To: robot design team
Subject: kick-off, shelf-scanning robot for supermarkets

A supermarket chain wants a driverless robot that travels its aisles during opening hours and photographs the shelves, to find gaps, wrong prices and misplaced goods. The chain will run the robots and pay for repairs itself. We build 100 a year.

What it must do
- Photograph the shelves on one side from floor level to 2.0 m, with 0.8 to 1.0 m between camera and shelf.
- Reach 1.5 m/s. Once braking starts, stop from its top speed within 1.3 m on a mopped floor (grip 0.35).
- Work for 8 hours, then recharge unattended within 4.
- Cross sills and lift gaps of 10 mm.

What it must fit
- At most 560 mm wide, 800 mm long, 1.8 m high and 90 kg. It must turn round in a 0.9 m gap.
- The chain's docks give 17 A at 28.8 V through two spring contacts in the floor. These stand 60 mm apart across the direction of travel and reach 35 to 45 mm high.
- Dry indoor floors, IP20.

People around it
- It must see people ahead and stop, and also stop if its front touches something. Standing staff must be able to stop it by hand. No single fault may defeat a stop.
- It should withstand a steady sideways push of a fifth of its weight, 1.5 m up.
- Outer panels must take a 100 N push.

Repairs
- Store technicians have hand tools only. Battery, drive wheels and fuses must each be changed in 15 minutes. We would like no repair to need major dismantling.

Money and making
- Works cost: 15,000 euros each. Tooling for the whole robot: 25,000 euros.
- We are a small machine builder with a sheet-metal and machining shop. No single mould may cost more than 3,000 euros, and two people assemble each robot.

---

**Seeing two metres of shelf from 0.8 m**

The shelf sets the height. A 1/1.8 inch sensor stood upright is about 7.2 mm tall. Behind a 4 mm lens it sees atan(3.6/4) = 42 degrees up and down, which is 720 mm each way at 0.8 m. One fixed camera therefore covers 1.44 m of the 2.0 m. A camera on a lift would cover it all, but it adds a guide, a drive and a moving cable for the chain to repair, and the robot would have to wait for it. I use two fixed heads, with lenses at 575 and 1,495 mm. At 0.8 m they see from the floor to 2,215 mm and overlap between 775 and 1,295. Each head also has a depth camera. The tower ends at 1,592 mm.

**Turning in 0.9 m**

With driven wheels near the back of a 700 mm base, the nose would swing on a radius of about 600 mm and need 1.2 m. I put two driven wheels at mid-length, 400 mm apart, with four castors around them. The farthest corner, at the end of the rear touch strip, is then 382 mm from the turning centre, so the circle is under 770 mm.

Six wheels on a rigid chassis would leave the driven pair hanging at the first sill, so each driven wheel sits on a swing arm pivoted 178 mm ahead of its axle. It moves 4 degrees each way, or 178 × sin 4° = 12.4 mm. The spring gives 220 N at 150 mm from the pivot, which is 185 N at the tyre. The unit's own weight brings that to about 237 N. The castors carry the remaining 310 N or so. Their plungers are preloaded to about 130 N each, so they stay down in steady travel and yield to knocks.

**Stopping, and the torque it takes**

At 1.5 m/s² the 80 kg robot needs 120 N, or 6 N m at each 200 mm wheel. Braking forwards also lifts the arm: 60 × 100/178 = 34 N, which leaves 203 N on each tyre. The grip needed is 60/203 = 0.30. The edge of a 10 mm sill meets the tyre 44 mm ahead of the axle, nearer the arm's pivot, and so bears 237 × 178/134 = 315 N. Climbing it takes 315 N × 44 mm = 13.9 N m for a moment.

The motor gives 0.5 N m. Two spur stages, 17:85 and 18:72, make 20:1, so the wheel gets 0.5 × 20 × 0.95 = 9.5 N m steadily and 26 at peak. At 172 rpm the robot does 1.8 m/s. At peak the slow pinion's teeth carry 26,000/45 = 578 N, about 110 MPa at the root, which is little for hardened 42CrMo4 (some 300). From the standing load, the outboard 6004 bearing sees 237 × 76.5/35.5 = 511 N, a small part of its 5 kN static rating. A 1 N m spring-applied brake on the motor shaft holds 20 N m at the wheel.

**Getting the drive past the battery**

The battery is 176 mm wide and the tyres' inner faces stand at 175 mm from the centreline. That leaves 87 mm beside the pack for motor, gears, brake and encoder, too little for a bought gearmotor on the axle. I set the motor 107 mm ahead of the axle, where it passes in front of the pack. The gear case that bridges this distance also serves as the swing arm. It is milled from 6061, since 200 a year don't repay casting tools, and all its seats are bored from the split face in one set-up. Shafts are turned and ground, and gear teeth are hobbed and hardened.

**Keeping a narrow tower upright**

The push target is 785/5 = 157 N. A rigid base on a 400 mm track tips at 785 × 0.2/1.5 = 105 N. Even feet at the very edge of the permitted 560 mm would give only 147 N. The target can't be reached at this width. The 19 kg battery lies low, on runners on the floor plate. A 12 mm hardened anti-roll bar ties the two arms with an estimated 36 N/mm at the tyres, so the full track resists lean. I expect it to tip at about 90 N. The price is that the wheels move freely only together: a drop of some 5 mm under one wheel alone takes most of the load off that tyre.

**A body without expensive moulds**

The chassis is laser-cut 5052: a 4 mm floor and top plate, with folded 3 mm walls and bulkhead. A welded frame would need a jig and then still need brackets. The deck under the tower is 23 mm plate, pocketed to a 5 mm skin, with ribs where the tower's M6 screws go in. The tower frame is 20 mm slotted profile, so trays and shelf cameras need only flat laser-cut plates.

The tooling budget rules out injection moulds for the covers. They are 3 mm ABS, thermoformed on routed forms and painted. A mould for the 1.18 m tower shell would also take too much of the budget, so the shell is flat 4 mm ABS, laser-cut and bent hot at four corners. Cover mounts and other small odd shapes are printed in PA12.

**Meeting people**

A safety laser scans at 197 mm through a slot 49 mm high in the front and sides. Below it the bumper slides 6 mm on two rods, with two springs and two switches. The rods fit loosely sideways, so a corner hit swings the bumper and doesn't jam it. One stop button stands on a pedestal above the rear panel, and another is in the tower's back at 1,150 mm. From the front, staff would have to reach round the tower for either, so a third is in its front at 1,040 mm.

With sonars only, nothing would stop the robot when its rear touches someone. A rubber touch strip, 25 mm deep, therefore runs across the middle 360 mm of the rear cover. Each of its two contact layers belongs to one stop channel, and a press joins them and drops both. It gives 5 mm after it trips. The controller limits reversing to 0.05 m/s: with 0.05 s for the relays, the robot stops in 50 × 0.05 + 50²/(2 × 1,500) = 3.3 mm.

Two stop channels each cut the drive supply and the brake feed. The drives brake first, for 1.8/1.5 = 1.2 s, and timers open the relays after 1.3 s.

**Power and cables**

Eight lithium iron phosphate cells in series suit the dock's 28.8 V. The pack holds 25.6 V × 60 Ah = 1,536 Wh. The two charging pads lie 39 mm above the floor, 60 mm apart, and are dead off the dock. Motor, brake and encoder leads loop from each arm up through a slot in the electronics tray. Tower cables rise through a 50 mm bush and unplug behind the tower's door.

Battery, laser, cameras, computers, the motors' stators and rotors, brakes, encoders, castors, bearings, tyres and the touch strip are bought.

**Building and repairing it**

Drive units and wall assemblies are built on the bench. The walls go onto the floor plate, followed by the anti-roll bar, castors, bulkhead, bumper, drives, electronics and battery. The top plate and deck close the base. The tower frame is built up on the deck, and the shell is lowered over it.

For repairs, the side covers pull off their magnets and expose the wheels and the base's blade fuses. The tower's fuses are behind its door. One M6 screw holds each wheel. The rear cover is also on magnets. Behind it, four screws release the hatch and the battery slides out.

**Check against the brief**

The model that follows has none of the changes asked for below. Its release waits for them, for the tests and for the chain's answer on the width.

- Shelf view: met on geometry, 2,215 mm at 0.8 m. Sharpness at speed is to be tested.
- Speed: met, 1.8 m/s. Stop: met by calculation on a level floor, 1.8²/(2 × 1.5) = 1.08 m at a grip of 0.30. In a 5 mm dip a tyre keeps about 237 − 5 × (36 + 8) = 17 N, as its own spring also gives up 8 N/mm, and skids: how the other then brakes the robot straight has to be worked out and tested.
- 8 hours: to be tested. With a tenth held back, 1,382 Wh lasts 8.6 h at my estimated 160 W, but above 173 W, or once the pack has aged by 7%, it misses and needs a larger pack.
- Recharge: 60/17 = 3.5 h at full current with the robot off. But the dock switches it on, and its computers, laser, router and fan take up to 108 W, or 3.8 A: even with a tenth of the charge left, 54/13.2 = 4.1 h, missed. They must shut down while it charges. The taper near full charge is to be tested.
- 10 mm sills: missed from rest on a mopped floor, else to be tested. Crossed squarely, the wheels have 12.4 mm of travel, but climbing from rest needs a grip of about 44/90 = 0.49, more than a mopped floor gives. Crossed at an angle, one tyre can lose its grip. The controller must therefore take sills squarely and at a run, and back the robot off first if it has stopped against one. Gaps of 10 mm: met, since a castor sinks only 5²/75 = 0.3 mm.
- Size: met, 505 × 727 × 1,592 mm. Turning: met, under 770 mm. Mass: met, 80 kg estimated.
- Dock: met for voltage, spacing and height, with the pads at 39 mm. The bumper's lower edge is at 42 mm, so it must press the free springs down 3 mm as the robot drives on; to be tested.
- IP20: to be tested. The tower's vents are 5 mm slots, but the walls' motor openings are 82 mm wide and open below: they must be closed round the motors.
- People ahead and touch: provided, to be tested. The bumper is a last resort at creeping speed, since 6 mm is nothing against a 1.08 m stop. Anything the laser's plane misses could be pushed that far: a deeper bumper or sensing at more heights has to be worked out. The rear strip's stop is to be tested too. The slanting corners beside the strip and the skirt below it have sonars only: the strip begins 137 mm above the floor, so a toe can meet the skirt first and trip nothing. The strip must go round the corners, and a second one along the skirt.
- Hand stop: met from behind and from the front, where the button's head is 356 − 279 = 77 mm behind the bumper's nose.
- Single faults: missed in reverse; else two channels, to be tested. If a drive fails to brake in reverse, the relays open up to 0.1 s later. The robot then goes at least 50 × (0.05 + 0.1) = 7.5 mm, more than the rear strip's 5 mm of give. Reversing must be slower than 5/0.15 = 33 mm/s, with a margin for the brakes to close, or the strip deeper.
- Sideways push: missed, about 90 N against 157. The drive wheels must move out as far as 560 mm allows, (560 − 505)/2 = 27.5 mm each, for about 90 × 227.5/200 = 102 N. How the drives, covers and anti-roll bar follow has to be worked out. The rest needs a track of about 0.4 × 157/90 = 0.7 m, and so a robot some 0.8 m wide, with little room to turn in 0.9 m: will the chain allow it?
- Panels at 100 N: to be tested.
- Repairs in 15 minutes: to be timed. Major dismantling: missed, at least for the base's circuit boards and computer, which need the deck lifted off with the tower. The electronics tray must be made to slide out at the back; how its cables follow has to be worked out.
- Cost and tooling: not costed, nor any form against its 3,000 euros; quotes are needed before release. Assembly by two people is to be tried. Laser-cut sheet, thermoformed covers, the bent shell and printed mounts all serve them.

design.py (build123d, millimetres) builds the pieces and their assembly, and ends with product, the parts list, where each made piece names the folder of its shop programs. Its other words: bodies: what moves as one, the first standing still; joins: how the copies of a body hold; joints: a tree, each at 0 in the pose drawn; stops: copies that meet at the end of a range; couples: gears, screws, belts and cables; followers: pushed along until they touch; rolls: how it runs on the floor; springs: their two ends; cables: drawn only; order: each copy with the way it comes from, and how far; show: about six seconds of the product at work; along: threaded on before the wire is fixed; yearly: how many are made in a year; spec: the ratings, loads, sizes and flows of such a product; drives: what moves each axis. Part 1 of 5:

FILE: design.py
"""Shelf-scanning robot: a fixed camera tower on a two-wheeled base. x forward, y to the shelf side, z up."""
import functools
import math

from build123d import *


UP = (Align.CENTER, Align.CENTER, Align.MIN)
DOWN = (Align.CENTER, Align.CENTER, Align.MAX)
SIDES = (1, -1)  # left, right
CLEAR = {3: 3.4, 4: 4.5, 5: 5.5, 6: 6.6, 8: 9}  # ISO 273 clearance holes
LEAD_IN, PILOT = 0.5, 3.3  # chamfer of seats; pilot hole of the 4.2 tapping screws
EDGE_BREAK = 0.3
CLINCH = {3: (4.2, 6.3, 1.5), 4: (5.4, 7.9, 2), 5: (6.4, 8.7, 2), 6: (8.7, 11, 4)}  # clinch nuts: hole, body, height

# ---- Base covers
COVER_WALL, COVER_BOTTOM, COVER_TOP = 3, 45, 382
SIDE_Y, SIDE_DEPTH, SIDE_DRAFT, SIDE_EDGE_R, SIDE_CORNER_R = 244, 16, 3, 5, 8
SIDE_HALF, SIDE_WAIST, SIDE_ARC_R = 245, 200, 390  # the side cover's ends are arcs, farthest out at its waist
SLOT_LOW, SLOT_HIGH, SLOT_END, SLOT_RAMP = 173, 222, 111, 24  # the laser's slot, and the ramp in which it ends
CORNER_X, CORNER_Z, CORNER_SLANT = -90, 340, 28  # the small panel at the upper rear corner
DISC_Z, CONE_R, BOSS_R, CONE_RISE = 198, 147, 107, 3
RING_D, RING_BORE, RING_T, DISC_D, DISC_T = 210, 184, 4, 190, 1.5
SEAM, CREASE_R, LIP_R, LIP_H = 1, 25, 14, 10  # gap between covers, their upright blends, and the roll of their top edges
LEDGE, LEDGE_R, LEDGE_DRAFT, LEDGE_END = 18, 9, 6, 250  # the bumper's top edge rolls over into a ledge, which ends just ahead of the side covers
BUMPER_TRAVEL, CHEEK_GAP, TRIM = 6, 5, 0.1  # TRIM: play left at a trimmed edge
# End covers: bottom, top, gap to the side covers, y of the crease, height at which they stand out most, then x and upright radius of crease and of middle
FRONT_FORM = (SLOT_HIGH, COVER_TOP - 2 * TRIM, SEAM, 184, SIDE_WAIST, 310, 680, 345, 1000)
BUMPER_FORM = (42, SLOT_LOW, CHEEK_GAP, 184, SIDE_WAIST, 320, 1000, 356, 4000)
REAR_FORM = (COVER_BOTTOM, COVER_TOP, SEAM, 195, 300, 312, 1500, 349, 3000)
SONAR_Y, SONAR_Z, SONAR_FACE, SONAR_D = (61, 92), 62, 22, 16
REAR_SONAR_Z = 95
STRIP_Z, STRIP_HALF, STRIP_H, STRIP_DEPTH, STRIP_LEAD_Y = 150, 180, 25, 25, 10  # the touch strip across the rear cover, and where its lead comes through

CUP_SPOTS = [(-160, 265), (160, 265), (-160, 100)]  # x, z of the posts that hold a side cover; the pivot shaft is the fourth
CUP_D, CUP_H, MAGNET_D, MAGNET_H, POST_D, POST_END = 26, 12, 16, 5, 16, 234
CORNER_SCREWS, CORNER_FOOT = [(-155, 208), (-190, 208)], 12
LIGHT_D, LIGHT_BORE, LIGHT_PCD, LIGHT_PLUG_D, PCB = 180, 136, 152, 16, 1.6  # the LED ring
FRONT_MOUNT_Z, FRONT_MOUNT_H, FRONT_MOUNT_X, MOUNT_T = 310, 60, 215, 8
REAR_MOUNT_Z, REAR_MOUNT_H, REAR_MOUNT_Y, REAR_PIN_L = 210, 150, 55, 5.5
REAR_FOOT, REAR_FOOT_Y, REAR_FOOT_Z = 12, 28, 72  # two feet take a kick at the rear cover's skirt to the hatch

# ---- Deck, operator panel and guard
DECK_TOP, DECK_REAR, DECK_HALF, DECK_SHOULDER, DECK_CREASE, DECK_NOSE = 405, -118, 238, 203, (274, 178), 322
DECK_SEAMS, DECK_SEAM_D = [(DECK_SHOULDER - 4, s * (DECK_HALF + 0.5)) for s in SIDES], 2.5  # a fine upright seam in each edge, at the shoulder
DECK_TAIL = 17  # crown of its rear edge, under the collar
DECK_HOLES, DECK_SINK_D, DECK_SINK = [(-68 + 75 * k, s * 214) for k in range(4) for s in SIDES], 11, 11
DECK_SKIN, DECK_RIM, DECK_RIB, POCKET_R = 5, 14, 26, 11  # pockets in its underside
RISER_AT, RISER_D, WAY_BUSH = (-30, 0), 58, 50  # cable way to the tower, and the hole of its bush
GUARD_TOP, GUARD_BACK, GUARD_HALF, GUARD_SHOULDER, GUARD_CREASE, GUARD_NOSE, GUARD_R = 448, 137, 222, 205, (281, 170), 320, 12
HAND_HOLE_AT, HAND_HOLE = (208, -82), (100, 184, 30)  # opening over the buttons
SCREEN_AT, SCREEN, SCREEN_SCREWS = (-215, -65), (80, 110, 12), [(x, y) for x in (-28, 28) for y in (-15, 40)]
SCREEN_NECK_Y = 12
SPEAKER_AT, SPEAKER_W, SPEAKER_PITCH = (-178, -165), 52, 42
STOP_AT, STOP_HOLE, BUTTONS_AT, BUTTON_HOLE = (-200, 65), 22.3, [(x, 140) for x in (-238, -208, -178)], 19.2
PEDESTAL_D, PEDESTAL_BORE, PEDESTAL_H, PEDESTAL_PITCH, PEDESTAL_LUG = 56, 50, GUARD_TOP + 2 - COVER_TOP, 66, 12  # lifts the stop button clear of the guard
BLOCK = (30, 14, 11)  # bonded screw blocks of collar and guard

# ---- Chassis
SHEET, BEND_R, PLATE = 3, 4, 4
FLOOR_Z, WALL_Y, WALL_REAR, WALL_FRONT, FLOOR_FRONT = 44, 93, -300, 290, 182  # underside of the floor, inner face of the walls
WALL_OUT, WALL_LOW, WALL_HIGH = WALL_Y + SHEET, FLOOR_Z + PLATE, COVER_TOP - PLATE
FLANGE_IN, FLANGE_OUT, FLANGE_SCREW_Y = 66, 122, 113
FLOOR_SCREWS = [(x, s * 76) for x in (-270, -120, 45, 166) for s in SIDES]
TOP_SCREWS = [(x, s * FLANGE_SCREW_Y) for x in (-270, -160, 40, 250) for s in SIDES]
BULKHEAD_X, BULKHEAD_Z, BULKHEAD_SCREW_X, BULKHEAD_SCREW_Z = 206, (135, 372), 186, (150, 355)
CORE_X, CORE_Z, CORE_SCREW_X, CORE_SCREW_Z = (-208, 168), 288, (-180, 120), 309
HATCH_Z, HATCH_T, HATCH_SCREW_Z = (64, 294), 2, (80, 278)
BATTERY, RUNNER, RUNNER_Y, RUNNER_SCREW_X, RUNNER_SINK = (321, 176, 225), (310, 24, 8), 45, (-125, 125), 10
BATTERY_GAP, BATTERY_PAD, BATTERY_PAD_Z = 4, (120, 40, 6), 110  # the foam on the hatch, squeezed by a third, holds the battery against its stop
BATTERY_X = WALL_REAR + BATTERY_GAP + BATTERY[0] / 2
BATTERY_STOP_X = BATTERY_X + BATTERY[0] / 2
BATTERY_KEY, BATTERY_GROOVE = (-280, 20), 10  # a pin in the floor runs in the pack's groove, so the pack goes in one way only
CORE_PLAY, TRIM_LIP = 0.2, 3  # of the core tray to each wall; its flanges are notched to clear the fuse windows' edge trim
PLUG_WINDOW_AT, PLUG_WINDOW, FUSE_WINDOW_AT, FUSE_WINDOW = (105, 345), (90, 40, 12), (-20, 334), (100, 56, 8)  # in the walls, behind the side covers
FUSE_PITCH, FUSE_Y = 20, -75  # the blade fuses stand in a row just inside the right wall's window
TAB_Y, TAB_Z, TAB_WIDE = 71, 174, 28  # the tabs that tie the slot plate, and with it the front castors, to the bulkhead
GYRO_AT, GYRO, GYRO_PITCH = (55, 335), (40, 40, 18), 28
CONTACT_X, CONTACT_Y, CONTACT, CONTACT_PITCH, CONTACT_SINK = 164, 30, (24, 44, 3), 28, 9
INSULATOR_T, CONTACT_HOLE, TERMINAL_HOLE, CONTACT_WASHER = 2, 8, 12, (12, 4.3, 1)  # the holes in the floor take the insulators' bosses
# Each contact's middle screw clamps pad, sleeve and cable lug metal to metal, clear of the insulators: outside, bore, height
TERMINAL_SLEEVE, LUG, LUG_WASHER, LOCK_WASHER = (8, 4.3, 10), (9.5, 4.3, 1), (9, 4.3, 0.8), (7.6, 4.1, 0.9)
LUG_NECK, LUG_BARREL, LUG_BOOT = 8.3, 5.6, (6.7, 13.5)  # crimp ring terminal M4, 4 to 6 mm2
LUG_Z = FLOOR_Z - INSULATOR_T + TERMINAL_SLEEVE[2]
LASER_X, LASER_Z, LASER_W, LASER_SCREWS = 268, 197, 102, [(y, z) for y in (-36, 36) for z in (148, 170)]
WING_FROM, WING_ANGLE, WING_LONG, WING_TOP = (200, 104), 120, 132, 228  # black baffles behind the laser's field
PC_X, PC, VESA = -148, (117, 112, 48), 75
BASE_SOCKET_Y, BASE_SOCKET_Z, PLUG_ROOM = (12, 36), (12, 30), 50  # the base computer's sockets face the rear cover
POWER_BOARD_X, POWER_BOARD, DRIVE_BOARD_AT, DRIVE_BOARD, BOARD_INSET, BOARD_T, STANDOFF_H = -28, (120, 164), (106, 42), (116, 80), 5, 2, 10
CORE_HOLE_X, CORE_SLOT, CABLE_HOLE = 40, 90, 14
# Keyed sockets on the boards
POWER_PLUGS = {"battery": (-40, -44), "charge": (-40, -62), "left drive": (28, 2), "right drive": (41, 2), "tower": (3, -60), "computer": (-7, -20),
               "rear sonars": (-54, -36), "battery data": (-54, -50), "computer link": (-54, -63), "left bus": (54, 56), "laser": (54, 29), "front sonars": (54, 9), "right bus": (54, -14),
               "stop": (-42, 76), "tower stop": (-27, 76), "buttons": (-8, 76), "bumper": (11, 76), "left light": (24, 76), "right light": (-44, -77), "rear strip": (-54, 10)}
DRIVE_PLUGS = {"supply": (-51, 14), "motor": (4, 14), "brake": (-42, -34), "hall": (-26, -34), "encoder": (-8, -34), "bus": (22, -34)}

# ---- Castors: each stands on a preloaded plunger
CASTOR_D, CASTOR_W, CASTOR_H, CASTOR_TRAIL = 75, 25, 100, 25
FRONT_CASTOR, REAR_CASTOR, CASTOR_LIFT = (250, 128), (-215, 160), 6
CARRIER_Z, CARRIER_H, CARRIER_W, CARRIER_END, CAP_PITCH = 107, 51, 60, 25, 48
CARRIER_R, CARRIER_THREAD, CAP_THREAD = 3, 15, 11
CARRIER_TOP = CARRIER_Z + CARRIER_H
CARRIER_SCREWS = [(x, z) for x in (-22, 22) for z in (8, 43)]
PLUNGER_D, PLUNGER_HEAD, PLUNGER_POCKET, PLUNGER_SEAT, PLUNGER_NECK, PLUNGER_H = 28, 34, 23, 30, 48, 52
PLUNGER_FLATS = (24, 5)  # for the spanner that holds it while the castor is screwed in
PLUNGER_ROOM = (PLUNGER_HEAD + 1, CARRIER_TOP - CASTOR_H - PLUNGER_NECK)
CARRIER_FRONT = FRONT_CASTOR[0] + CARRIER_W / 2

# ---- Bumper guides and switches
# The rods lie at the middle of the bumper's face, in acetal lands 83 apart: at a friction of 0.2 a push of 38 N on its lower edge trips it, and it would lock only at 0.67
GUIDE_BLOCK, GUIDE_D, GUIDE_L, GUIDE_BACK, GUIDE_Z = (83, 24, 42), 8, 90, 210, 104
GUIDE_Y, GUIDE_END = FRONT_CASTOR[1] + CARRIER_END + GUIDE_BLOCK[1] / 2, GUIDE_BACK + GUIDE_L
GUIDE_SCREWS, GUIDE_THREAD = [(s * 22, 14) for s in SIDES], 13  # from the castor's axis and the rod
GUIDE_PLAY, GUIDE_LAND, GUIDE_FLOAT = 0.4, 10, (1, 3)  # the rod's upright play; its side play each way in the front land, and in the rear one
GUIDE_SLOT_L, GUIDE_BELOW, GUIDE_ARCH = GUIDE_LAND + 3, 9, 6  # depth of each slot; how far the lands reach under the rod, and the arch between them over it
PRESS_Z, SPRING_PIP = 126, (9, 4)  # height of the bumper's springs, stops and switches; the pip that centres a spring
BUMPER_STOP_Y, SWITCH_Y, SWITCH_HOLE, TONGUE_END, TONGUE_IN = 142, 77, 12.3, 299, 64
SWITCH, SWITCH_OFFSET, SWITCH_BUSH, SWITCH_NUT = (49.2, 17.5, 24.2), 10.6, 13.1, (12, 14, 2.5)  # panel-mount plunger switch, M12 x 1
SWITCH_PIN, SWITCH_TIP, SWITCH_STROKE = 8.35, 22.2, 5.9  # it trips after 0.4
SWITCH_SEAT, SWITCH_GAP = TONGUE_END + BEND_R, 1  # the gap to the bumper is set by the switch's two nuts
SWITCH_X = SWITCH_SEAT - SWITCH_NUT[2] - 2
SWITCH_STOP, SWITCH_STOP_Y, SWITCH_STOP_PITCH = (14, 8), 82, 28  # a stop over and under each switch meets the wall's tongue, so the switch never bottoms as the bumper bends

# ---- Drive unit. Its frame: origin on the axle in the gear case's split, x forward, z outboard
WHEEL_D, WHEEL_W, TRACK, SPLIT_Y = 200, 50, 400, 128
RIM_D, RIM_FLANGE, RIM_SPIGOT, RIM_PCD, RIM_THREAD, BEAD_SQUEEZE = 100, 116, 72, 86, 14, 1  # split rim for a 200 x 50 tyre, whose beads are clamped between its flanges
AXLE_Z, WHEEL_AT = WHEEL_D / 2, TRACK / 2 - WHEEL_W / 2 - SPLIT_Y
FAST, SLOW, BACKLASH = (1, 17, 85), (1.25, 18, 72), 0.06  # module, teeth of pinion and wheel: 5 x 4 = 20 to 1
LAY_X = SLOW[0] * (SLOW[1] + SLOW[2]) / 2
MOTOR_X = LAY_X + FAST[0] * (FAST[1] + FAST[2]) / 2
PIVOT_X, PIVOT_D, PIVOT_R, PIVOT_BUSH, SWING = 178, 16, 18, (16, 18, 17, 24), 4
CASE_R, CASE_T, CASE_ROOM, LID_T, LID_END = 56, 45, 25, 14, 162
CASE_SCREWS = [(x, s * y) for x, y in ((-37, 37), (28, 47), (153, 14)) for s in SIDES]
CASE_DOWELS, CASE_THREAD, CASE_DOWEL_HOLE, SEAT_THREAD, STOP_THREAD, HUB_THREAD, POST_THREAD = [(0, 52), (153, 0)], 13, 9, 12, 13, 16, 15
DOWEL_SLOT = (5.5, 4.03, 8.5)  # length, width, depth: the first dowel locates the lid, and the second only clocks it, in a slot that points at the first
BEARINGS = {6000: (10, 26, 8, 15.1), 6001: (12, 28, 8, 17.1), 6002: (15, 32, 9, 20.4), 6004: (20, 42, 12, 27)}  # bore, outside, width, inner ring; sealed, clearance C3
SEATS = {number: sizes[1] + 0.01 for number, sizes in BEARINGS.items()}  # H7: the outer rings, which stand still under their load, slide in
END_FLOAT, WAVE_WASHER = 0.25, (25.6, 21.4, 0.3, 1.4)  # of the wheel and lay shafts; the motor shaft is sprung by a wave washer: outside, bore, sheet, working height
SEAL, TYRE_BORE, HUB_RING = (20, 35, 7), RIM_D - 1, (24, 17, 1.5)  # the hardened ring spreads the shaft's shoulder on the hub
MOTOR_D, MOTOR_PCD, MOTOR_PILOT, MOTOR_END, SHIELD_END, STATOR_SEAT, PILOT_H = 78, 69, 64, -46, -57, -22, 2
STATOR_D, STATOR_BORE, STACK, ROTOR_BORE, LEAD_HOLE, LEAD_Z = 60, 43, 10, 33, 12, -38
BRAKE_D, BRAKE_L, BRAKE_PCD = 56, 29, 48  # its screws bear on its steel back
ENCODER_D, ENCODER_BASE, ENCODER_PCD, ENCODER_EAR, ENCODER_SLEEVE, ENCODER_THREAD = 36, 2.5, 46, 9, 6, 7  # on screws of its own, which bear on the brass sleeves in its ears
# Turned pieces as steps: diameter, from, to. A seat 0.01 over size is k5, for a bearing; 0.02 or more over, a press fit; 0.03 under, bonded
HUB, HUB_BORE, HUB_HOLES = [(RIM_FLANGE, 3, 7), (RIM_D, 7, 43), (RIM_SPIGOT, 43, 46)], [(17, 3, 39), (34, 39, 46)], (27, 6, 12)
HUB_SHOULDER, HUB_END = WHEEL_AT + HUB[0][1] - HUB_RING[2], WHEEL_AT + HUB_BORE[0][2]
WHEEL_SHAFT = [(15.01, -9, 0), (19, 0, 1), (24, 1, 10), (21.02, 10, 24.5), (20.01, 24.5, HUB_SHOULDER), (16.98, HUB_SHOULDER, HUB_END - 0.5)]
LAY_SHAFT = [(10.01, -8, 0.5), (12.03, 0.5, 9), (SLOW[0] * (SLOW[1] + 2), 9, 24.5), (14, 24.5, CASE_ROOM), (10.01, CASE_ROOM, 33)]
MOTOR_SHAFT = [(7.97, -98, -52.5), (10.01, -52.5, -43.5), (10.97, -43.5, -12.5), (12.01, -12.5, -4), (14, -4, 0.5), (FAST[0] * (FAST[1] + 2), 0.5, 9.5)]
SLOW_WHEEL, SLOW_BORE = [(SLOW[0] * (SLOW[2] + 2), 10, 24), (26, 24, CASE_ROOM)], [(21, 10, CASE_ROOM)]
FAST_WHEEL, FAST_BORE = [(14.5, 0, 1), (FAST[0] * (FAST[2] + 2), 1, 9)], [(12, 0, 9)]
ROTOR_HUB, ROTOR_HUB_BORE = [(14.5, -44, -34), (ROTOR_BORE - 0.04, -34, STATOR_SEAT + 2), (37, STATOR_SEAT + 2, -17), (16, -17, -12)], [(11, -44, -13), (12.5, -13, -12)]
HOUSING = [(MOTOR_D, MOTOR_END, -LID_T), (MOTOR_PILOT - 0.04, -LID_T, PILOT_H - LID_T - 0.2)]
HOUSING_BORE = [(STATOR_D + 0.05, MOTOR_END, STATOR_SEAT), (STATOR_D - 2, STATOR_SEAT, PILOT_H - LID_T - 0.2)]
TAIL_BEARING = -52
SHIELD, SHIELD_BORE = [(MOTOR_D, SHIELD_END, MOTOR_END), (STATOR_D, MOTOR_END, -44)], [(21, SHIELD_END, TAIL_BEARING - WAVE_WASHER[3]), (SEATS[6000], TAIL_BEARING - WAVE_WASHER[3], -44)]
HUB_WASHER, HUB_WASHER_BORE = [(26, 0, 5)], [(CLEAR[6], 0, 5)]
PIVOT_BOSS, PIVOT_BOSS_BORE = [(52, 0, 8), (26, 8, SPLIT_Y - 1.2 - WALL_OUT)], [(PIVOT_D, 0, SPLIT_Y - 1.2 - WALL_OUT)]
PIVOT_PCD, BOSS_HOLE = 40, 6.5  # the bosses float on their screws, and are tightened with the shaft in them
PIVOT_SHAFT, COVER_POST = [(PIVOT_D - 0.04, -POST_END, POST_END)], [(POST_D, 0, POST_END - WALL_OUT)]
PLUNGER = [(PLUNGER_D - 0.06, 0, PLUNGER_NECK), (PLUNGER_HEAD, PLUNGER_NECK, PLUNGER_H)]
PLUNGER_BORE = [(12, 0, PLUNGER_SEAT), (PLUNGER_POCKET, PLUNGER_SEAT, PLUNGER_H)]
SPRING_SEAT, SPRING_SEAT_BORE = [(36, 0, 30), (23.5, 30, 35)], [(CLEAR[5], 0, 35)]
SPRING_CAP, CAP_SOCKET, JACK_L, JACK_LIFT = [(36, 0, 8), (23.5, 8, 15)], (6.5, 5), 50, 30  # the wheel spring goes in slack, and a jack screw then presses its cap down
WHEEL_KEY, GEAR_KEY, BRAKE_KEY = (5, 32, 3, WHEEL_AT + 20.5), (6, 14, 3.5, 17.3), (2, 8, 1.2, SHIELD_END - 5)  # DIN 6885: width, length, depth in the shaft, place
SPRING_X, SPRING_Y, STOP_PIN_Y, STOP_PIN_L, STOP_SLEEVE, STOP_X = 28, 153, 160, 25, 16, -70
# The anti-roll bar ties the two swing arms with 36 N/mm at the tyres: they rise together over a sill, and hold the tower upright on the whole track
ROLL_D, ROLL_R, ROLL_ARM, ROLL_LEG_Y, ROLL_TIP_Y, ROLL_RISE, ROLL_BUSH = 12, 18, 100, 106, 148, 16, (18, 12)  # its tips lie in rubber bushes in the spring seats
ROLL_X, ROLL_Z = SPRING_X + ROLL_ARM, AXLE_Z + CASE_R + ROLL_RISE
ROLL_GUIDE, ROLL_PLAY, ROLL_FLOAT, ROLL_NOTCH = (72, 50, 15), 0.4, 8, (38, 10)  # it floats fore and aft in its guides; width of the walls' notch, and its height over the bar's axis
ROLL_SCREWS = [(s * 27, 16) for s in SIDES]
# Coil springs: wire, outside, active coils, free and fitted length
WHEEL_SPRING = (3.5, 32, 6, 90, 70)  # 220 N: each tyre bears 237 N, and 203 N when it brakes at 1.5 m/s2, which takes a friction of 0.3
CASTOR_SPRING, BUMPER_SPRING = (3, 22, 3.5, 32, CARRIER_TOP - CASTOR_H - PLUNGER_SEAT), (1, 12, 6, 28, GUIDE_END - CARRIER_FRONT)
SPRING_TOP = AXLE_Z + CASE_R + SPRING_SEAT[0][2] + WHEEL_SPRING[4]
CAP_TOP = SPRING_TOP + SPRING_CAP[0][2]
BRACKET_TOP = CAP_TOP + JACK_LIFT + PLATE
SPRING_BRACKET_SCREWS, STOP_BRACKET_SCREWS = [(x, z) for x in (-18, 18) for z in (22, 42)], [(-26, -22), (-26, 22)]

TOWER_X, TOWER_LONG, TOWER_WIDE, TOWER_R, TOWER_TOP, SKIN = 70, 340, 260, 40, 1592, 4
COLLAR_H, COLLAR_PROUD, COLLAR_R, COLLAR_GAP = 33, 31, 21, 0.8
DOOR_WIDE, DOOR_LOW, DOOR_RIB_X, LOCK_Z, LOCK_HEAD = 256, 430, 100, 1547, (22, 9)
EYE_Z, EYE_WIDE, EYE_HIGH, EYE_OUT, EYE_TILT, EYE_DROP = 1138, 112, 36, 17, 25, 4  # housing of the forward depth camera
EYE_CAMERA, EYE_PITCH = (99, 23, 20), 45
LENS_Z, LENS_HOLE, DEPTH_BELOW = (575, 1495), 28, 62  # the two shelf heads
BEZEL_WIDE, BEZEL_HIGH, BEZEL_R, BEZEL_HOLE, BEZEL_PITCH = 186, 44, 20, (40, 28), 72
VENT_Z, VENT = (500, 1495), (76, 5, 10, 8)  # slots in the back: length, width, pitch, count
TOWER_STOP_Z, FRONT_STOP_Z = 1150, 1040  # two more stop buttons, in the back and the front, at hand height

# ---- Tower frame
FOOT_T, FOOT_SINK, FOOT_DOWEL_HOLE, PROFILE, SKIN_GAP = 6, 11.6, 6.2, 20, 15
FOOT_THREAD, DECK_DOWEL_HOLE = 16, 15
FRAME_X, FRAME_Y = (size / 2 - SKIN - SKIN_GAP - PROFILE / 2 for size in (TOWER_LONG, TOWER_WIDE))
FOOT_TOP, FRAME_TOP = DECK_TOP + FOOT_T, 1585
FOOT_SCREWS, FOOT_DOWELS = [(x, s * 74) for x in (-110, -75, 75, 110) for s in SIDES], [(0, -74), (35, 74)]
LENS_RISE, DEPTH_CAMERA, DEPTH_PITCH = 18, (165, 35, 42), 95
HEAD_RAIL_Z = [z - LENS_RISE - SHEET - PROFILE / 2 for z in LENS_Z]
LONG_RAIL_Z, SHORT_RAIL_Z = sorted([*HEAD_RAIL_Z, 1000, FRAME_TOP - PROFILE / 2]), (448, 700, 1095, 1555)
PAD_Y, PAD_Z, PAD_FLAT, PAD_RAMP, PAD_PLAY, SHELL_FLOAT = 75, SHORT_RAIL_Z[1:], 24, (16, 10), 1, 2  # the shell is screwed on at the back, in slots that let it grow
DOOR_PINS, DOOR_CATCH, STRIKE_T = [(s * DOOR_RIB_X, -FRAME_Y - PROFILE / 2 + 3.5) for s in SIDES], (40, 16), 1  # pins behind the feet of the door's ribs; its magnetic catch
TRAY_WIDE, TRAY_NUT_Y, TRAY_X = 124, 40, 62
CONVERTER_X, CONVERTER_PITCH, FUSE_X = -82, 35, -24.5
# The lens stands just behind a window that lies in the shell's hole, which so passes 52 degrees each way
LENS_D, LENS_REACH, LENS_GAP, WINDOW_PLAY = 30, 54, 1, 0.1
CAMERA_Y, CAMERA_SCREWS = TOWER_WIDE / 2 - SKIN - LENS_GAP - LENS_REACH, [(x, y) for x in (-10, 10) for y in (-10, 10)]
FAN, FAN_T, FAN_PITCH, FAN_NUT_Y, GRILLE = 80, 25, 71.5, 25, (6, 9, 8)  # finger guard: slot, pitch, count
INSET_PLAY, CLIP_Y = 0.4, FRAME_Y - 16  # round the printed pieces that are set into the shell; where the cables climb


def sag(offset, radius):
    return radius - math.sqrt(radius ** 2 - offset ** 2)


def side_edge(z):
    """How far the side cover reaches from the axle at height z."""
    return SIDE_HALF - sag(z - SIDE_WAIST, SIDE_ARC_R)


def ring_of(pcd, count, start=0):
    return [(pcd / 2 * math.cos(a), pcd / 2 * math.sin(a)) for a in (math.radians(start + 360 * k / count) for k in range(count))]


def square_of(wide, high=None, at=(0, 0)):
    return [(at[0] + i * wide / 2, at[1] + j * (high or wide) / 2) for i in (-1, 1) for j in (-1, 1)]


def facing(point, way, across=None):
    """The place at point whose z points along way."""
    return Location(Plane(origin=point, x_dir=across, z_dir=way))


def holes(spots, d):
    """Round holes in the open sketch."""
    with Locations(*spots):
        Circle(d / 2, mode=Mode.SUBTRACT)


def drilled(places, d, depth, point=True):
    """Drilled holes that go down from each place."""
    with BuildPart() as hole:
        with BuildSketch(Plane.XZ):
            Polygon((0, 1), (d / 2, 1), (d / 2, -depth), (0, -depth - 0.3 * d * point), align=None)
        revolve()
    return [at * hole.part for at in places]


def tapped(places, d, depth):
    """Blind threads, with the tap drill three pitches deeper."""
    pitch = {3: 0.5, 4: 0.7, 5: 0.8, 6: 1}[d]
    hole = drilled([Location()], d, depth, False)[0] + drilled([Location()], d - pitch, depth + 3 * pitch)[0]
    return [at * hole for at in places]


def reamed(places, d, depth):
    """Blind dowel holes, drilled a little deeper."""
    hole = drilled([Location()], d, depth, False)[0] + drilled([Location()], d - 0.2, depth + 1)[0]
    return [at * hole for at in places]


def lead_ins(mouths):
    """The chamfers of upright bores; each mouth is x, diameter, z and the way that it opens."""
    return [facing((x, 0, z), (0, 0, -way)) * Solid.make_cone(d / 2 + LEAD_IN, d / 2 - LEAD_IN, 2 * LEAD_IN) for x, d, z, way in mouths]


def contour(steps, way=1, edge=0.4):
    """Radius and z along the steps of a shaft (way 1) or a bore (-1), with a lead-in at every end."""
    points = []
    for k, (d, low, high) in enumerate(steps):
        lead = []
        for j in (k - 1, k + 1):
            rise = way * (d - steps[j][0]) / 2 if 0 <= j < len(steps) else d
            lead.append(min(edge, rise / 2, (high - low) / 3) if rise > 0 else 0)
        r = d / 2
        points += [(r - way * lead[0], low)] * bool(lead[0]) + [(r, low + lead[0]), (r, high - lead[1])] + [(r - way * lead[1], high)] * bool(lead[1])
    return points


def turned(outside, bore=None):
    inside = contour(bore, -1) if bore else [(0, outside[0][1]), (0, outside[-1][2])]
    with BuildPart() as part:
        with BuildSketch(Plane.XZ):
            Polygon(*contour(outside), *inside[::-1], align=None)
        revolve()
    return part.part


def flange(start, end, out, up, reach, t=SHEET, r=BEND_R):
    """A right-angled flange on a sheet's edge. start and end lie on the face toward which it folds; it stands reach above that face."""
    start, end, out, up = map(Vector, (start, end, out, up))
    with BuildPart() as leg:
        with BuildSketch(Plane(origin=start, x_dir=out, z_dir=out.cross(up))):
            with BuildLine():
                CenterArc((0, r), r, 270, 90)
                CenterArc((0, r), r + t, 270, 90)
                Line((0, 0), (0, -t))
                Polyline((r, r), (r, reach), (r + t, reach), (r + t, r))
            make_face()
        extrude(amount=(end - start).length, dir=(end - start).normalized())
    return leg.part


def mirrored(part):
    with BuildPart() as other:
        add(part.mirror(Plane.XZ))
    return other.part


# ======== Base covers

def side_outline(y, inset, ramp):
    """The left side cover's outline at y."""
    low, top = COVER_BOTTOM, COVER_TOP - 2 * TRIM
    with BuildSketch() as outline:
        with BuildLine():
            for a, b, s in ((low, SLOT_LOW, 1), (SLOT_HIGH, top, 1), (low, CORNER_Z, -1)):
                ThreePointArc(*[(s * side_edge(z), z) for z in (a, (a + b) / 2, b)])
            Line((-side_edge(low), low), (side_edge(low), low))
            Polyline((side_edge(SLOT_LOW), SLOT_LOW), (SLOT_END + ramp, SLOT_LOW), (SLOT_END + ramp, SLOT_HIGH), (side_edge(SLOT_HIGH), SLOT_HIGH))
            Polyline((side_edge(top), top), (CORNER_X, top), (CORNER_X - CORNER_SLANT, CORNER_Z), (-side_edge(CORNER_Z), CORNER_Z))
        make_face()
        fillet(outline.vertices(), SIDE_CORNER_R + 1)
        if inset:
            offset(amount=-inset)
    return Plane.XZ.offset(-y) * outline.sketch.face()


@functools.cache
def side_body(wall, below=0):
    """The side cover as a solid, less wall all round: a drafted tub with a low cone round the light disc."""
    rim, face, lean = SIDE_Y - SIDE_DEPTH, SIDE_Y - wall, math.tan(math.radians(SIDE_DRAFT))
    rate = SLOT_RAMP / (SIDE_DEPTH + CONE_RISE)
    ramp = lambda y: SLOT_RAMP - rate * (y - rim) - wall * (math.hypot(1, rate) - 1)
    with BuildPart() as crown:
        with BuildSketch(Plane.XY.offset(DISC_Z)):
            Polygon((0, 200), (350, 200), (350, face), (CONE_R, face), (BOSS_R, face + CONE_RISE), (0, face + CONE_RISE), align=None)
        revolve(axis=Axis((0, 0, DISC_Z), (0, 1, 0)))
    with BuildPart() as body:
        loft([side_outline(y, wall + lean * (y - rim), ramp(y)) for y in (rim - below, face + CONE_RISE + 1)], ruled=True)
        add(crown.part.rotate(Axis((0, 0, DISC_Z), (0, 1, 0)), 180), mode=Mode.INTERSECT)
        walls = [f for f in body.faces() if f.bounding_box().min.Y < rim + 1 < f.bounding_box().max.Y]
        fillet([e for f in walls for e in f.edges() if e.bounding_box().min.Y > face - 0.5], SIDE_EDGE_R - wall)
    return body.part


DISC_FACE = facing((0, SIDE_Y + CONE_RISE, DISC_Z), (0, 1, 0), (0, 0, 1))
LIGHT_SCREWS, LIGHT_PLUG = ring_of(LIGHT_PCD, 3, 180), (LIGHT_PCD / 2, 0)  # the plug is at the top, clear of the wheel


@functools.cache
def make_left_cover():
    with BuildPart() as cover:
        add(side_body(0))
        add(side_body(COVER_WALL, 1), mode=Mode.SUBTRACT)
        with BuildSketch(Plane(DISC_FACE)):
            with Locations(*LIGHT_SCREWS):
                Circle(CLEAR[3] / 2)
            with Locations(LIGHT_PLUG):
                Circle(LIGHT_PLUG_D / 2)
        extrude(amount=5, both=True, mode=Mode.SUBTRACT)
    return cover.part


def make_right_cover():
    return mirrored(make_left_cover())


@functools.cache
def make_left_corner():
    """The small panel in the side cover's upper rear corner."""
    middle = (CORNER_Z + COVER_TOP) / 2
    with BuildPart() as corner:
        with BuildSketch(Plane.XZ.offset(-SIDE_Y)):
            with BuildLine():
                ThreePointArc(*[(-side_edge(z), z) for z in (CORNER_Z + 0.3, middle, COVER_TOP)])
                Polyline((-side_edge(COVER_TOP), COVER_TOP), (CORNER_X - 0.6, COVER_TOP), (CORNER_X - CORNER_SLANT - 0.4, CORNER_Z + 0.3), (-side_edge(CORNER_Z + 0.3), CORNER_Z + 0.3))
            make_face()
            fillet(vertices().group_by(Axis.Y)[0].sort_by(Axis.X)[-1], SIDE_CORNER_R + 1)
            fillet(vertices().filter_by(lambda v: v.Y > middle or v.X < -200), 3)
        extrude(amount=SIDE_DEPTH)
        fillet(corner.faces().sort_by(Axis.Y)[-1].edges(), 2)
        (x0, y), (x1, _) = CORNER_SCREWS
        with Locations(((x0 + x1) / 2, y - 8, WALL_HIGH)):
            Box(x0 - x1 + 16, SIDE_Y - SIDE_DEPTH - y + 9, CORNER_FOOT, align=(Align.CENTER, Align.MIN, Align.MAX))
        with Locations(*[(x, y, WALL_HIGH) for x, y in CORNER_SCREWS]):
            Hole(PILOT / 2, CORNER_FOOT)
    return corner.part


def make_right_corner():
    return mirrored(make_left_corner())


def make_magnet_cup():
    with BuildPart() as cup:
        Cylinder(CUP_D / 2, CUP_H, align=UP)
        with Locations((0, 0, CUP_H)):
            Hole(MAGNET_D / 2 + 0.15, CUP_H - 2)
            CounterSinkHole(POST_D / 2 + 0.5, POST_D / 2 + 2, CUP_H - 2 - MAGNET_H, 90)
    return cup.part


def make_light_ring():
    with BuildPart() as ring:
        with BuildSketch():
            Circle(RING_D / 2)
            Circle(RING_BORE / 2, mode=Mode.SUBTRACT)
        extrude(amount=RING_T)
    return ring.part


def make_light_disc():
    with BuildPart() as disc:
        Cylinder(DISC_D / 2, DISC_T, align=UP)
    return disc.part


def make_light_board():
    with BuildPart() as board:
        with BuildSketch():
            Circle(LIGHT_D / 2)
            Circle(LIGHT_BORE / 2, mode=Mode.SUBTRACT)
            holes(LIGHT_SCREWS, 3.2)
        extrude(amount=PCB)
    return board.part


def end_plan(form, z, lip=0, wall=0):
    """The plan of an end cover at height z, with the nose toward +x: two slanted cheeks and a crowned middle."""
    _, _, gap, y, waist, crease, crease_r, nose, nose_r = form
    start = Vector(side_edge(z) + gap + 5, SIDE_Y)
    corner = Vector(crease - sag(z - waist, crease_r) - 0.8 * lip, y - 0.6 * lip)
    far = start + (start - corner) * (30 / (SIDE_Y - corner.Y))
    flip = lambda p: Vector(p.X, -p.Y)
    with BuildSketch() as plan:
        with BuildLine():
            Polyline(corner, far, (80, far.Y + 10), (80, -far.Y - 10), flip(far), flip(corner))
            ThreePointArc(flip(corner), (nose - sag(z - waist, nose_r) - lip, 0), corner)
        make_face()
        fillet(plan.vertices().group_by(Axis.X)[-1], CREASE_R)
        if wall:
            offset(amount=-wall, kind=Kind.INTERSECTION)
    return Plane.XY.offset(z) * plan.sketch.face()


@functools.cache
def end_body(form, wall=0):
    """The upright part of an end cover as a solid, less wall."""
    low, high = form[0], form[1] - LIP_H
    with BuildPart() as upright:
        loft([end_plan(form, low + (high - low) * k / 4, 0, wall) for k in range(5)])
    return upright.part


def end_roll(form, wall=0):
    """The roll of its top edge."""
    with BuildPart() as rolled:
        loft([end_plan(form, form[1] - LIP_H + h, sag(h, LIP_R - wall), wall) for h in (0, 3, 6, 8.3, LIP_H)])
    return rolled.part


def ledge_section(wall):
    """Inset and height of points on the bumper's rolled top, less wall, to a little beyond its trimmed edge."""
    r, low, reach = LEDGE_R - wall, SLOT_LOW - LIP_H, LEDGE + 3
    roll = [(LEDGE_R - r * math.cos(a), low + r * math.sin(a)) for a in (math.radians((90 - LEDGE_DRAFT) * k / 4) for k in range(5))]
    return roll + [(reach, roll[-1][1] + (reach - roll[-1][0]) * math.tan(math.radians(LEDGE_DRAFT)))]


def end_ledge(form, wall=0):
    """The bumper's roll and ledge, before they are trimmed."""
    plans = [end_plan(form, z, 0, inset) for inset, z in ledge_section(wall)]
    with BuildPart() as ledge:
        loft(plans[:-1])
        loft(plans[-2:], ruled=True)
    return ledge.part


def ledge_opening():
    with BuildSketch() as opening:
        add(Pos(0, 0, -SLOT_LOW) * end_plan(BUMPER_FORM, SLOT_LOW, 0, LEDGE))
        Rectangle(2 * LEDGE_END, 4 * SIDE_Y)
    return opening.sketch


def end_cover(form, top=end_roll):
    with BuildPart() as cover:
        for body in (end_body, top):
            with BuildPart():
                add(body(form))
                add(body(form, COVER_WALL), mode=Mode.SUBTRACT)
                with Locations((300, 0, 200)):
                    Box(300, 2 * SIDE_Y, 500, mode=Mode.INTERSECT)
    return cover.part


def sonar_places(form, z):
    """Where two pairs of sonars sit on an end cover, each square to its face."""
    _, _, _, half, waist, crease, crease_r, nose, nose_r = form
    tip = nose - sag(z - waist, nose_r)
    crown = tip - crease + sag(z - waist, crease_r)
    radius = (half ** 2 + crown ** 2) / (2 * crown)
    lean = lambda y: (waist - z) * (1 / nose_r + (y / half) ** 2 * (1 / crease_r - 1 / nose_r))
    ways = {y: Vector(1, y / (radius - sag(y, radius)), -lean(y)) for y in (s * y for s in SIDES for y in SONAR_Y)}
    return [facing((tip - sag(y, radius), y, z), way, Vector(0, 0, 1).cross(way)) for y, way in ways.items()]


FRONT_SONARS, REAR_SONARS = sonar_places(BUMPER_FORM, SONAR_Z), sonar_places(REAR_FORM, REAR_SONAR_Z)
STRIP_LEAD = facing((350, -STRIP_LEAD_Y, STRIP_Z), (1, 0, 0))  # its hole goes through the rear cover and mount


def make_front_cover():
    return end_cover(FRONT_FORM)


def make_bumper():
    with BuildPart() as bumper:
        add(end_cover(BUMPER_FORM, end_ledge))
        with BuildSketch(Plane.XY.offset(SLOT_LOW - LIP_H)):
            add(ledge_opening())
        extrude(amount=2 * LIP_H, mode=Mode.SUBTRACT)
        add(drilled(FRONT_SONARS, SONAR_D, 8), mode=Mode.SUBTRACT)
    return bumper.part


def make_rear_cover():
    with BuildPart() as cover:
        add(end_cover(REAR_FORM))
        add(drilled(REAR_SONARS, SONAR_D, 8) + drilled([STRIP_LEAD], 5, 20), mode=Mode.SUBTRACT)
    return cover.part


def make_rear_strip():
    """A bought safety edge that follows the rear cover's crowned middle."""
    with BuildPart() as strip:
        with Locations((300, 0, STRIP_Z)):
            Box(200, 2 * STRIP_HALF, STRIP_H)
        add(Pos(STRIP_DEPTH, 0, 0) * end_body(REAR_FORM), mode=Mode.INTERSECT)
        add(end_body(REAR_FORM), mode=Mode.SUBTRACT)
    return strip.part


def lining(form, z, high, half):
    """A band that lies against the inside of an end cover, to be bonded there."""
    with BuildPart() as band:
        with Locations((300, 0, z)):
            Box(200, 2 * half, high)
        add(end_body(form, COVER_WALL + 6), mode=Mode.SUBTRACT)
    return band.part


FRONT_MOUNT_SCREWS = [(FRONT_MOUNT_X, FRONT_MOUNT_Z + s * 18) for s in SIDES]
REAR_MAGNETS = square_of(2 * REAR_MOUNT_Y, REAR_MOUNT_H - 30, (0, REAR_MOUNT_Z))
REAR_PINS = [(s * REAR_MOUNT_Y, REAR_MOUNT_Z) for s in SIDES]
HATCH_FACE = HATCH_T - WALL_REAR


def make_front_mount():
    with BuildPart() as mount:
        add(lining(FRONT_FORM, FRONT_MOUNT_Z, FRONT_MOUNT_H, WALL_OUT + 30))
        with Locations(*[(FRONT_MOUNT_X - 10, s * (WALL_OUT + MOUNT_T / 2), FRONT_MOUNT_Z) for s in SIDES]):
            Box(160, MOUNT_T, FRONT_MOUNT_H, align=(Align.MIN, Align.CENTER, Align.CENTER))
        add(end_body(FRONT_FORM, COVER_WALL), mode=Mode.INTERSECT)
        with BuildSketch(Plane.XZ):
            with Locations(*FRONT_MOUNT_SCREWS):
                Circle(CLEAR[5] / 2)
        extrude(amount=WALL_OUT + MOUNT_T, both=True, mode=Mode.SUBTRACT)
    return mount.part


def make_rear_mount():
    with BuildPart() as mount:
        add(lining(REAR_FORM, REAR_MOUNT_Z, REAR_MOUNT_H, REAR_MOUNT_Y + 20))
        add(lining(REAR_FORM, (REAR_MOUNT_Z + REAR_FOOT_Z) / 2, REAR_MOUNT_Z - REAR_FOOT_Z + REAR_FOOT, REAR_FOOT_Y + REAR_FOOT / 2))
        with BuildSketch(Plane.YZ.offset(HATCH_FACE)):
            with Locations(*REAR_PINS):
                Rectangle(12, REAR_MOUNT_H - 30)
            with Locations(*REAR_MAGNETS):
                Circle(CUP_D / 2)
            with Locations(*[(s * REAR_FOOT_Y, REAR_FOOT_Z) for s in SIDES]):
                Rectangle(REAR_FOOT, REAR_FOOT)
        extrude(amount=60)
        add(end_body(REAR_FORM, COVER_WALL), mode=Mode.INTERSECT)
        with BuildSketch(Plane.YZ.offset(HATCH_FACE)):
            with Locations(*REAR_MAGNETS):
                Circle(MAGNET_D / 2 + 0.1)
        extrude(amount=MAGNET_H, mode=Mode.SUBTRACT)
        with BuildSketch(Plane.YZ.offset(HATCH_FACE)):
            with Locations(*REAR_PINS):
                Circle(4)
        extrude(amount=-REAR_PIN_L)
        chamfer(mount.edges().group_by(Axis.X)[0], 0.6)
        add(drilled([STRIP_LEAD], 5, 20), mode=Mode.SUBTRACT)
    return mount.part


def make_bumper_carrier():
    """Bonded into the bumper: takes the two guide rods and springs, meets the castor carriers and the walls' tongues, and presses the switches."""
    low, high = GUIDE_Z - 12, PRESS_Z + 12
    with BuildPart() as carrier:
        add(lining(BUMPER_FORM, (low + high) / 2, high - low + 4, GUIDE_Y + 9))
        for s in SIDES:
            for x, y, wide, tall in ((GUIDE_END, GUIDE_Y, 18, high - low), (CARRIER_FRONT + BUMPER_TRAVEL, BUMPER_STOP_Y, 16, 24), (SWITCH_X + SWITCH_TIP + SWITCH_GAP, SWITCH_Y, 16, 24)):
                with Locations((x, s * y, high)):
                    Box(70, wide, tall, align=(Align.MIN, Align.CENTER, Align.MAX))
        with BuildSketch(Plane.YZ.offset(SWITCH_SEAT + SHEET + BUMPER_TRAVEL)):
            with Locations(*square_of(2 * SWITCH_STOP_Y, SWITCH_STOP_PITCH, (0, PRESS_Z))):
                Rectangle(*SWITCH_STOP)
        extrude(amount=70)
        add(end_body(BUMPER_FORM, COVER_WALL), mode=Mode.INTERSECT)
        with BuildSketch(Plane.YZ.offset(GUIDE_END)):
            with Locations(*[(s * GUIDE_Y, PRESS_Z) for s in SIDES]):
                Circle(SPRING_PIP[0] / 2)
        extrude(amount=-SPRING_PIP[1])
        add(drilled([facing((GUIDE_END, s * GUIDE_Y, GUIDE_Z), (-1, 0, 0)) for s in SIDES], 7, 13, False), mode=Mode.SUBTRACT)
    return carrier.part


GUIDE_FACES = [GUIDE_BACK - FRONT_CASTOR[0] + x for x in (GUIDE_BLOCK[0], 0)]  # front and rear, from the castor's axis
GUIDE_POCKET = (BUMPER_SPRING[1] + 1, GUIDE_FACES[0] - CARRIER_W / 2)


def guide_outline():
    long, _, high = GUIDE_BLOCK
    with BuildSketch() as outline:
        with Locations((sum(GUIDE_FACES) / 2, -GUIDE_BELOW)):
            RectangleRounded(long, high, 2, align=(Align.CENTER, Align.MIN))
            RectangleRounded(long - 2 * GUIDE_LAND, 2 * (GUIDE_BELOW + GUIDE_ARCH), 6, mode=Mode.SUBTRACT)
    return outline.sketch


def make_guide_block():
    """The guide rod runs along x through a level slot in each land. Only the front one is close, so a knock off centre swings the bumper and cannot jam it."""
    with BuildPart() as block:
        with BuildSketch(Plane.XZ):
            add(guide_outline())
            holes(GUIDE_SCREWS, CLEAR[5])
        extrude(amount=GUIDE_BLOCK[1] / 2, both=True)
        for x, side_play, way in zip(GUIDE_FACES, GUIDE_FLOAT, SIDES):
            with BuildSketch(Plane.YZ.offset(x)):
                SlotOverall(GUIDE_D + 2 * side_play, GUIDE_D + GUIDE_PLAY)
            extrude(amount=-way * GUIDE_SLOT_L, mode=Mode.SUBTRACT)
        add(drilled([facing((GUIDE_FACES[0], 0, PRESS_Z - GUIDE_Z), (1, 0, 0))], *GUIDE_POCKET, False), mode=Mode.SUBTRACT)
    return block.part


# ======== Deck, guard and collar

def nose_outline(back, half, shoulder, crease, nose, r, tail=0):
    """A plan with its back at x = back, two cheeks and a crowned nose toward +x."""
    with BuildSketch() as plan:
        with BuildLine():
            for s in SIDES:
                Polyline((crease[0], s * crease[1]), (shoulder, s * half), (back, s * half))
            if tail:
                ThreePointArc((back, half), (back - tail, 0), (back, -half))
            else:
                Line((back, half), (back, -half))
            ThreePointArc((crease[0], -crease[1]), (nose, 0), crease)
        make_face()
        fillet(plan.vertices(), r)
    return plan.sketch


def inside_wall(point, out):
    """The place of a screw block behind a formed wall whose outer foot passes through point."""
    out = Vector(*out).normalized()
    return facing(Vector(*point) - out * (COVER_WALL + BLOCK[1] / 2), (0, 0, 1), out)


CHEEK_AT = (-(GUARD_SHOULDER + GUARD_CREASE[0]) / 2, (GUARD_HALF + GUARD_CREASE[1]) / 2)
GUARD_BLOCKS = [at for s in SIDES for at in (inside_wall((-GUARD_BACK, s * 165, COVER_TOP), (1, 0)), inside_wall((CHEEK_AT[0], s * CHEEK_AT[1], COVER_TOP), (GUARD_CREASE[1] - GUARD_HALF, s * (GUARD_CREASE[0] - GUARD_SHOULDER))))]
COLLAR_BLOCKS = [inside_wall((TOWER_X + x, s * (TOWER_WIDE / 2 + COLLAR_PROUD), DECK_TOP), (0, s)) for s in SIDES for x in (-100, 100)]
plan_of = lambda places: [(at.position.X, at.position.Y) for at in places]
DECK_PLAN = (DECK_REAR, DECK_HALF, DECK_SHOULDER, DECK_CREASE, DECK_NOSE, 5, DECK_TAIL)


def deck_pockets():
    with BuildSketch() as pockets:
        add(nose_outline(*DECK_PLAN[:5], DECK_RIM + POCKET_R))
        offset(amount=-DECK_RIM)
        Rectangle(1000, 2 * DECK_HOLES[0][1] - DECK_RIB, mode=Mode.INTERSECT)
        with Locations(*[(0, y) for _, y in FOOT_SCREWS[:2]]):
            Rectangle(1000, DECK_RIB, mode=Mode.SUBTRACT)
        offset(amount=-POCKET_R - 0.5)
        offset(amount=POCKET_R + 0.5)
    return pockets.sketch


def make_deck():
    with BuildPart() as deck:
        with BuildSketch(Plane.XY.offset(COVER_TOP)):
            add(nose_outline(*DECK_PLAN))
            holes([RISER_AT], RISER_D)
            holes(DECK_SEAMS, DECK_SEAM_D)
            holes(plan_of(COLLAR_BLOCKS), CLEAR[4])
        extrude(amount=DECK_TOP - COVER_TOP)
        with BuildSketch(Plane.XY.offset(COVER_TOP)):
            add(deck_pockets())
        extrude(amount=DECK_TOP - COVER_TOP - DECK_SKIN, mode=Mode.SUBTRACT)
        with Locations(*[(x, y, DECK_TOP) for x, y in DECK_HOLES]):
            CounterBoreHole(CLEAR[6] / 2, DECK_SINK_D / 2, DECK_SINK)
        add(tapped([Pos(TOWER_X + x, y, DECK_TOP) for x, y in FOOT_SCREWS], 6, FOOT_THREAD), mode=Mode.SUBTRACT)
        add(reamed([Pos(TOWER_X + x, y, DECK_TOP) for x, y in FOOT_DOWELS], 6, DECK_DOWEL_HOLE), mode=Mode.SUBTRACT)
    return deck.part

def tub(outline, low, high, r, wall, below):
    """A drafted tub on an outline, with a round shoulder, less wall all round."""
    with BuildPart() as body:
        with BuildSketch(Plane.XY.offset(low - below)):
            add(outline)
            if wall:
                offset(amount=-wall + below * math.tan(math.radians(SIDE_DRAFT)))
        extrude(amount=high - low - wall + below, taper=SIDE_DRAFT)
        fillet(body.faces().sort_by(Axis.Z)[-1].edges(), r - wall)
    return body.part


def guard_body(wall, below=0):
    return tub(nose_outline(GUARD_BACK, GUARD_HALF, GUARD_SHOULDER, GUARD_CREASE, GUARD_NOSE, 22), COVER_TOP, GUARD_TOP, GUARD_R, wall, below)


def make_guard():
    with BuildPart() as guard:
        add(guard_body(0))
        add(guard_body(COVER_WALL, 1), mode=Mode.SUBTRACT)
        with BuildSketch(Plane.XY.offset(GUARD_TOP)):
            with Locations(HAND_HOLE_AT):
                RectangleRounded(*HAND_HOLE)
        extrude(amount=-COVER_WALL, mode=Mode.SUBTRACT)
    return guard.part


PEDESTAL_SCREWS = [(s * PEDESTAL_PITCH / 2, 0) for s in SIDES]


def make_pedestal():
    """Stands through the guard's hand hole, and carries the stop button where a flat palm strikes it."""
    with BuildPart() as pedestal:
        Cylinder(PEDESTAL_D / 2, PEDESTAL_H, align=UP)
        fillet(pedestal.edges().sort_by(Axis.Z)[-1], 3)
        with BuildSketch():
            SlotCenterToCenter(PEDESTAL_PITCH, PEDESTAL_LUG)
            holes(PEDESTAL_SCREWS, PILOT)
        extrude(amount=PEDESTAL_LUG)
        Cylinder(PEDESTAL_BORE / 2, PEDESTAL_H - PLATE, align=UP, mode=Mode.SUBTRACT)
        Hole(STOP_HOLE / 2)
    return pedestal.part


def tower_plan(grow):
    with BuildSketch() as plan:
        RectangleRounded(TOWER_LONG + 2 * grow, TOWER_WIDE + 2 * grow, TOWER_R + grow)
    return plan.sketch


def collar_body(wall, below=0):
    return tub(tower_plan(COLLAR_PROUD), 0, COLLAR_H, COLLAR_R, wall, below)


def make_collar():
    with BuildPart() as collar:
        add(collar_body(0))
        add(collar_body(COVER_WALL, 1), mode=Mode.SUBTRACT)
        extrude(tower_plan(COLLAR_GAP), amount=COLLAR_H, mode=Mode.SUBTRACT)
    return collar.part


def make_screw_block():
    long, deep, high = BLOCK
    with BuildPart() as block:
        with BuildSketch(Plane.XZ):
            Polygon((-deep / 2, 0), (deep / 2, 0), (deep / 2 - high * math.tan(math.radians(SIDE_DRAFT)), high), (-deep / 2, high), align=None)
        extrude(amount=long / 2, both=True)
        Hole(PILOT / 2)
    return block.part


# ======== Chassis

TURN = BEND_R + SHEET  # from the start of a bend to the flange's outer face
STOP_GAP = (PIVOT_X - STOP_X) * math.tan(math.radians(SWING)) + STOP_SLEEVE / 2 / math.cos(math.radians(SWING))
CARRIER_HOLES = [(at[0] + x, CARRIER_Z + z) for at in (FRONT_CASTOR, REAR_CASTOR) for x, z in CARRIER_SCREWS]
PIVOT_HOLES = [(PIVOT_X + x, AXLE_Z + z) for x, z in ring_of(PIVOT_PCD, 3)]
BULKHEAD_HOLES = [(BULKHEAD_SCREW_X, z) for z in BULKHEAD_SCREW_Z]
CORE_HOLES = [(x, CORE_SCREW_Z) for x in CORE_SCREW_X]
SPRING_HOLES = [(SPRING_X + x, BRACKET_TOP - z) for x, z in SPRING_BRACKET_SCREWS]
STOP_HOLES = [(STOP_X + x, AXLE_Z + z) for x, z in STOP_BRACKET_SCREWS]
ROLL_HOLES = [(ROLL_X + x, ROLL_Z + z) for x, z in ROLL_SCREWS]
WALL_NUTS = SPRING_HOLES + STOP_HOLES + FRONT_MOUNT_SCREWS + PIVOT_HOLES
PEDESTAL_HOLES = [(STOP_AT[0] + x, STOP_AT[1] + y) for x, y in PEDESTAL_SCREWS]
TAB_SCREWS, GYRO_SCREWS = [(s * TAB_Y, TAB_Z) for s in SIDES], [(GYRO_AT[0], GYRO_AT[1] + s * GYRO_PITCH / 2) for s in SIDES]
HATCH_SCREWS = [(s * FLANGE_SCREW_Y, z) for s in SIDES for z in HATCH_SCREW_Z]
RUNNER_SCREWS = [(BATTERY_X + x, s * RUNNER_Y) for s in SIDES for x in RUNNER_SCREW_X]
BATTERY_STOP_SCREWS = [(BATTERY_STOP_X + 21, s * 30) for s in SIDES]
TERMINALS = [(CONTACT_X, s * CONTACT_Y) for s in SIDES]
CONTACT_SCREWS = [(x, y + s * CONTACT_PITCH / 2) for x, y in TERMINALS for s in SIDES]
CONTACT_SINKS = [(0, k * CONTACT_PITCH / 2) for k in (-1, 0, 1)]
WALL_CABLE_HOLE, BUSH_HOLE, BULKHEAD_HOLE_Z = (-90, 340), 20, 300
board_holes = lambda size, at=(0, 0): square_of(size[0] - 2 * BOARD_INSET, size[1] - 2 * BOARD_INSET, at)
BOARD_HOLES = board_holes(POWER_BOARD, (POWER_BOARD_X, 0)) + [p for s in SIDES for p in board_holes(DRIVE_BOARD, (DRIVE_BOARD_AT[0], s * DRIVE_BOARD_AT[1]))]


def make_floor():
    with BuildPart() as floor:
        with BuildSketch(Plane.XY.offset(FLOOR_Z)):
            with Locations(((WALL_REAR + FLOOR_FRONT) / 2, 0)):
                RectangleRounded(FLOOR_FRONT - WALL_REAR, 2 * WALL_Y, 8)
            holes(FLOOR_SCREWS, CLINCH[5][0])
            holes(RUNNER_SCREWS + BATTERY_STOP_SCREWS, 4)
            holes(CONTACT_SCREWS, CONTACT_HOLE)
            holes(TERMINALS, TERMINAL_HOLE)
            holes([BATTERY_KEY], 6)
        extrude(amount=PLATE)
    return floor.part
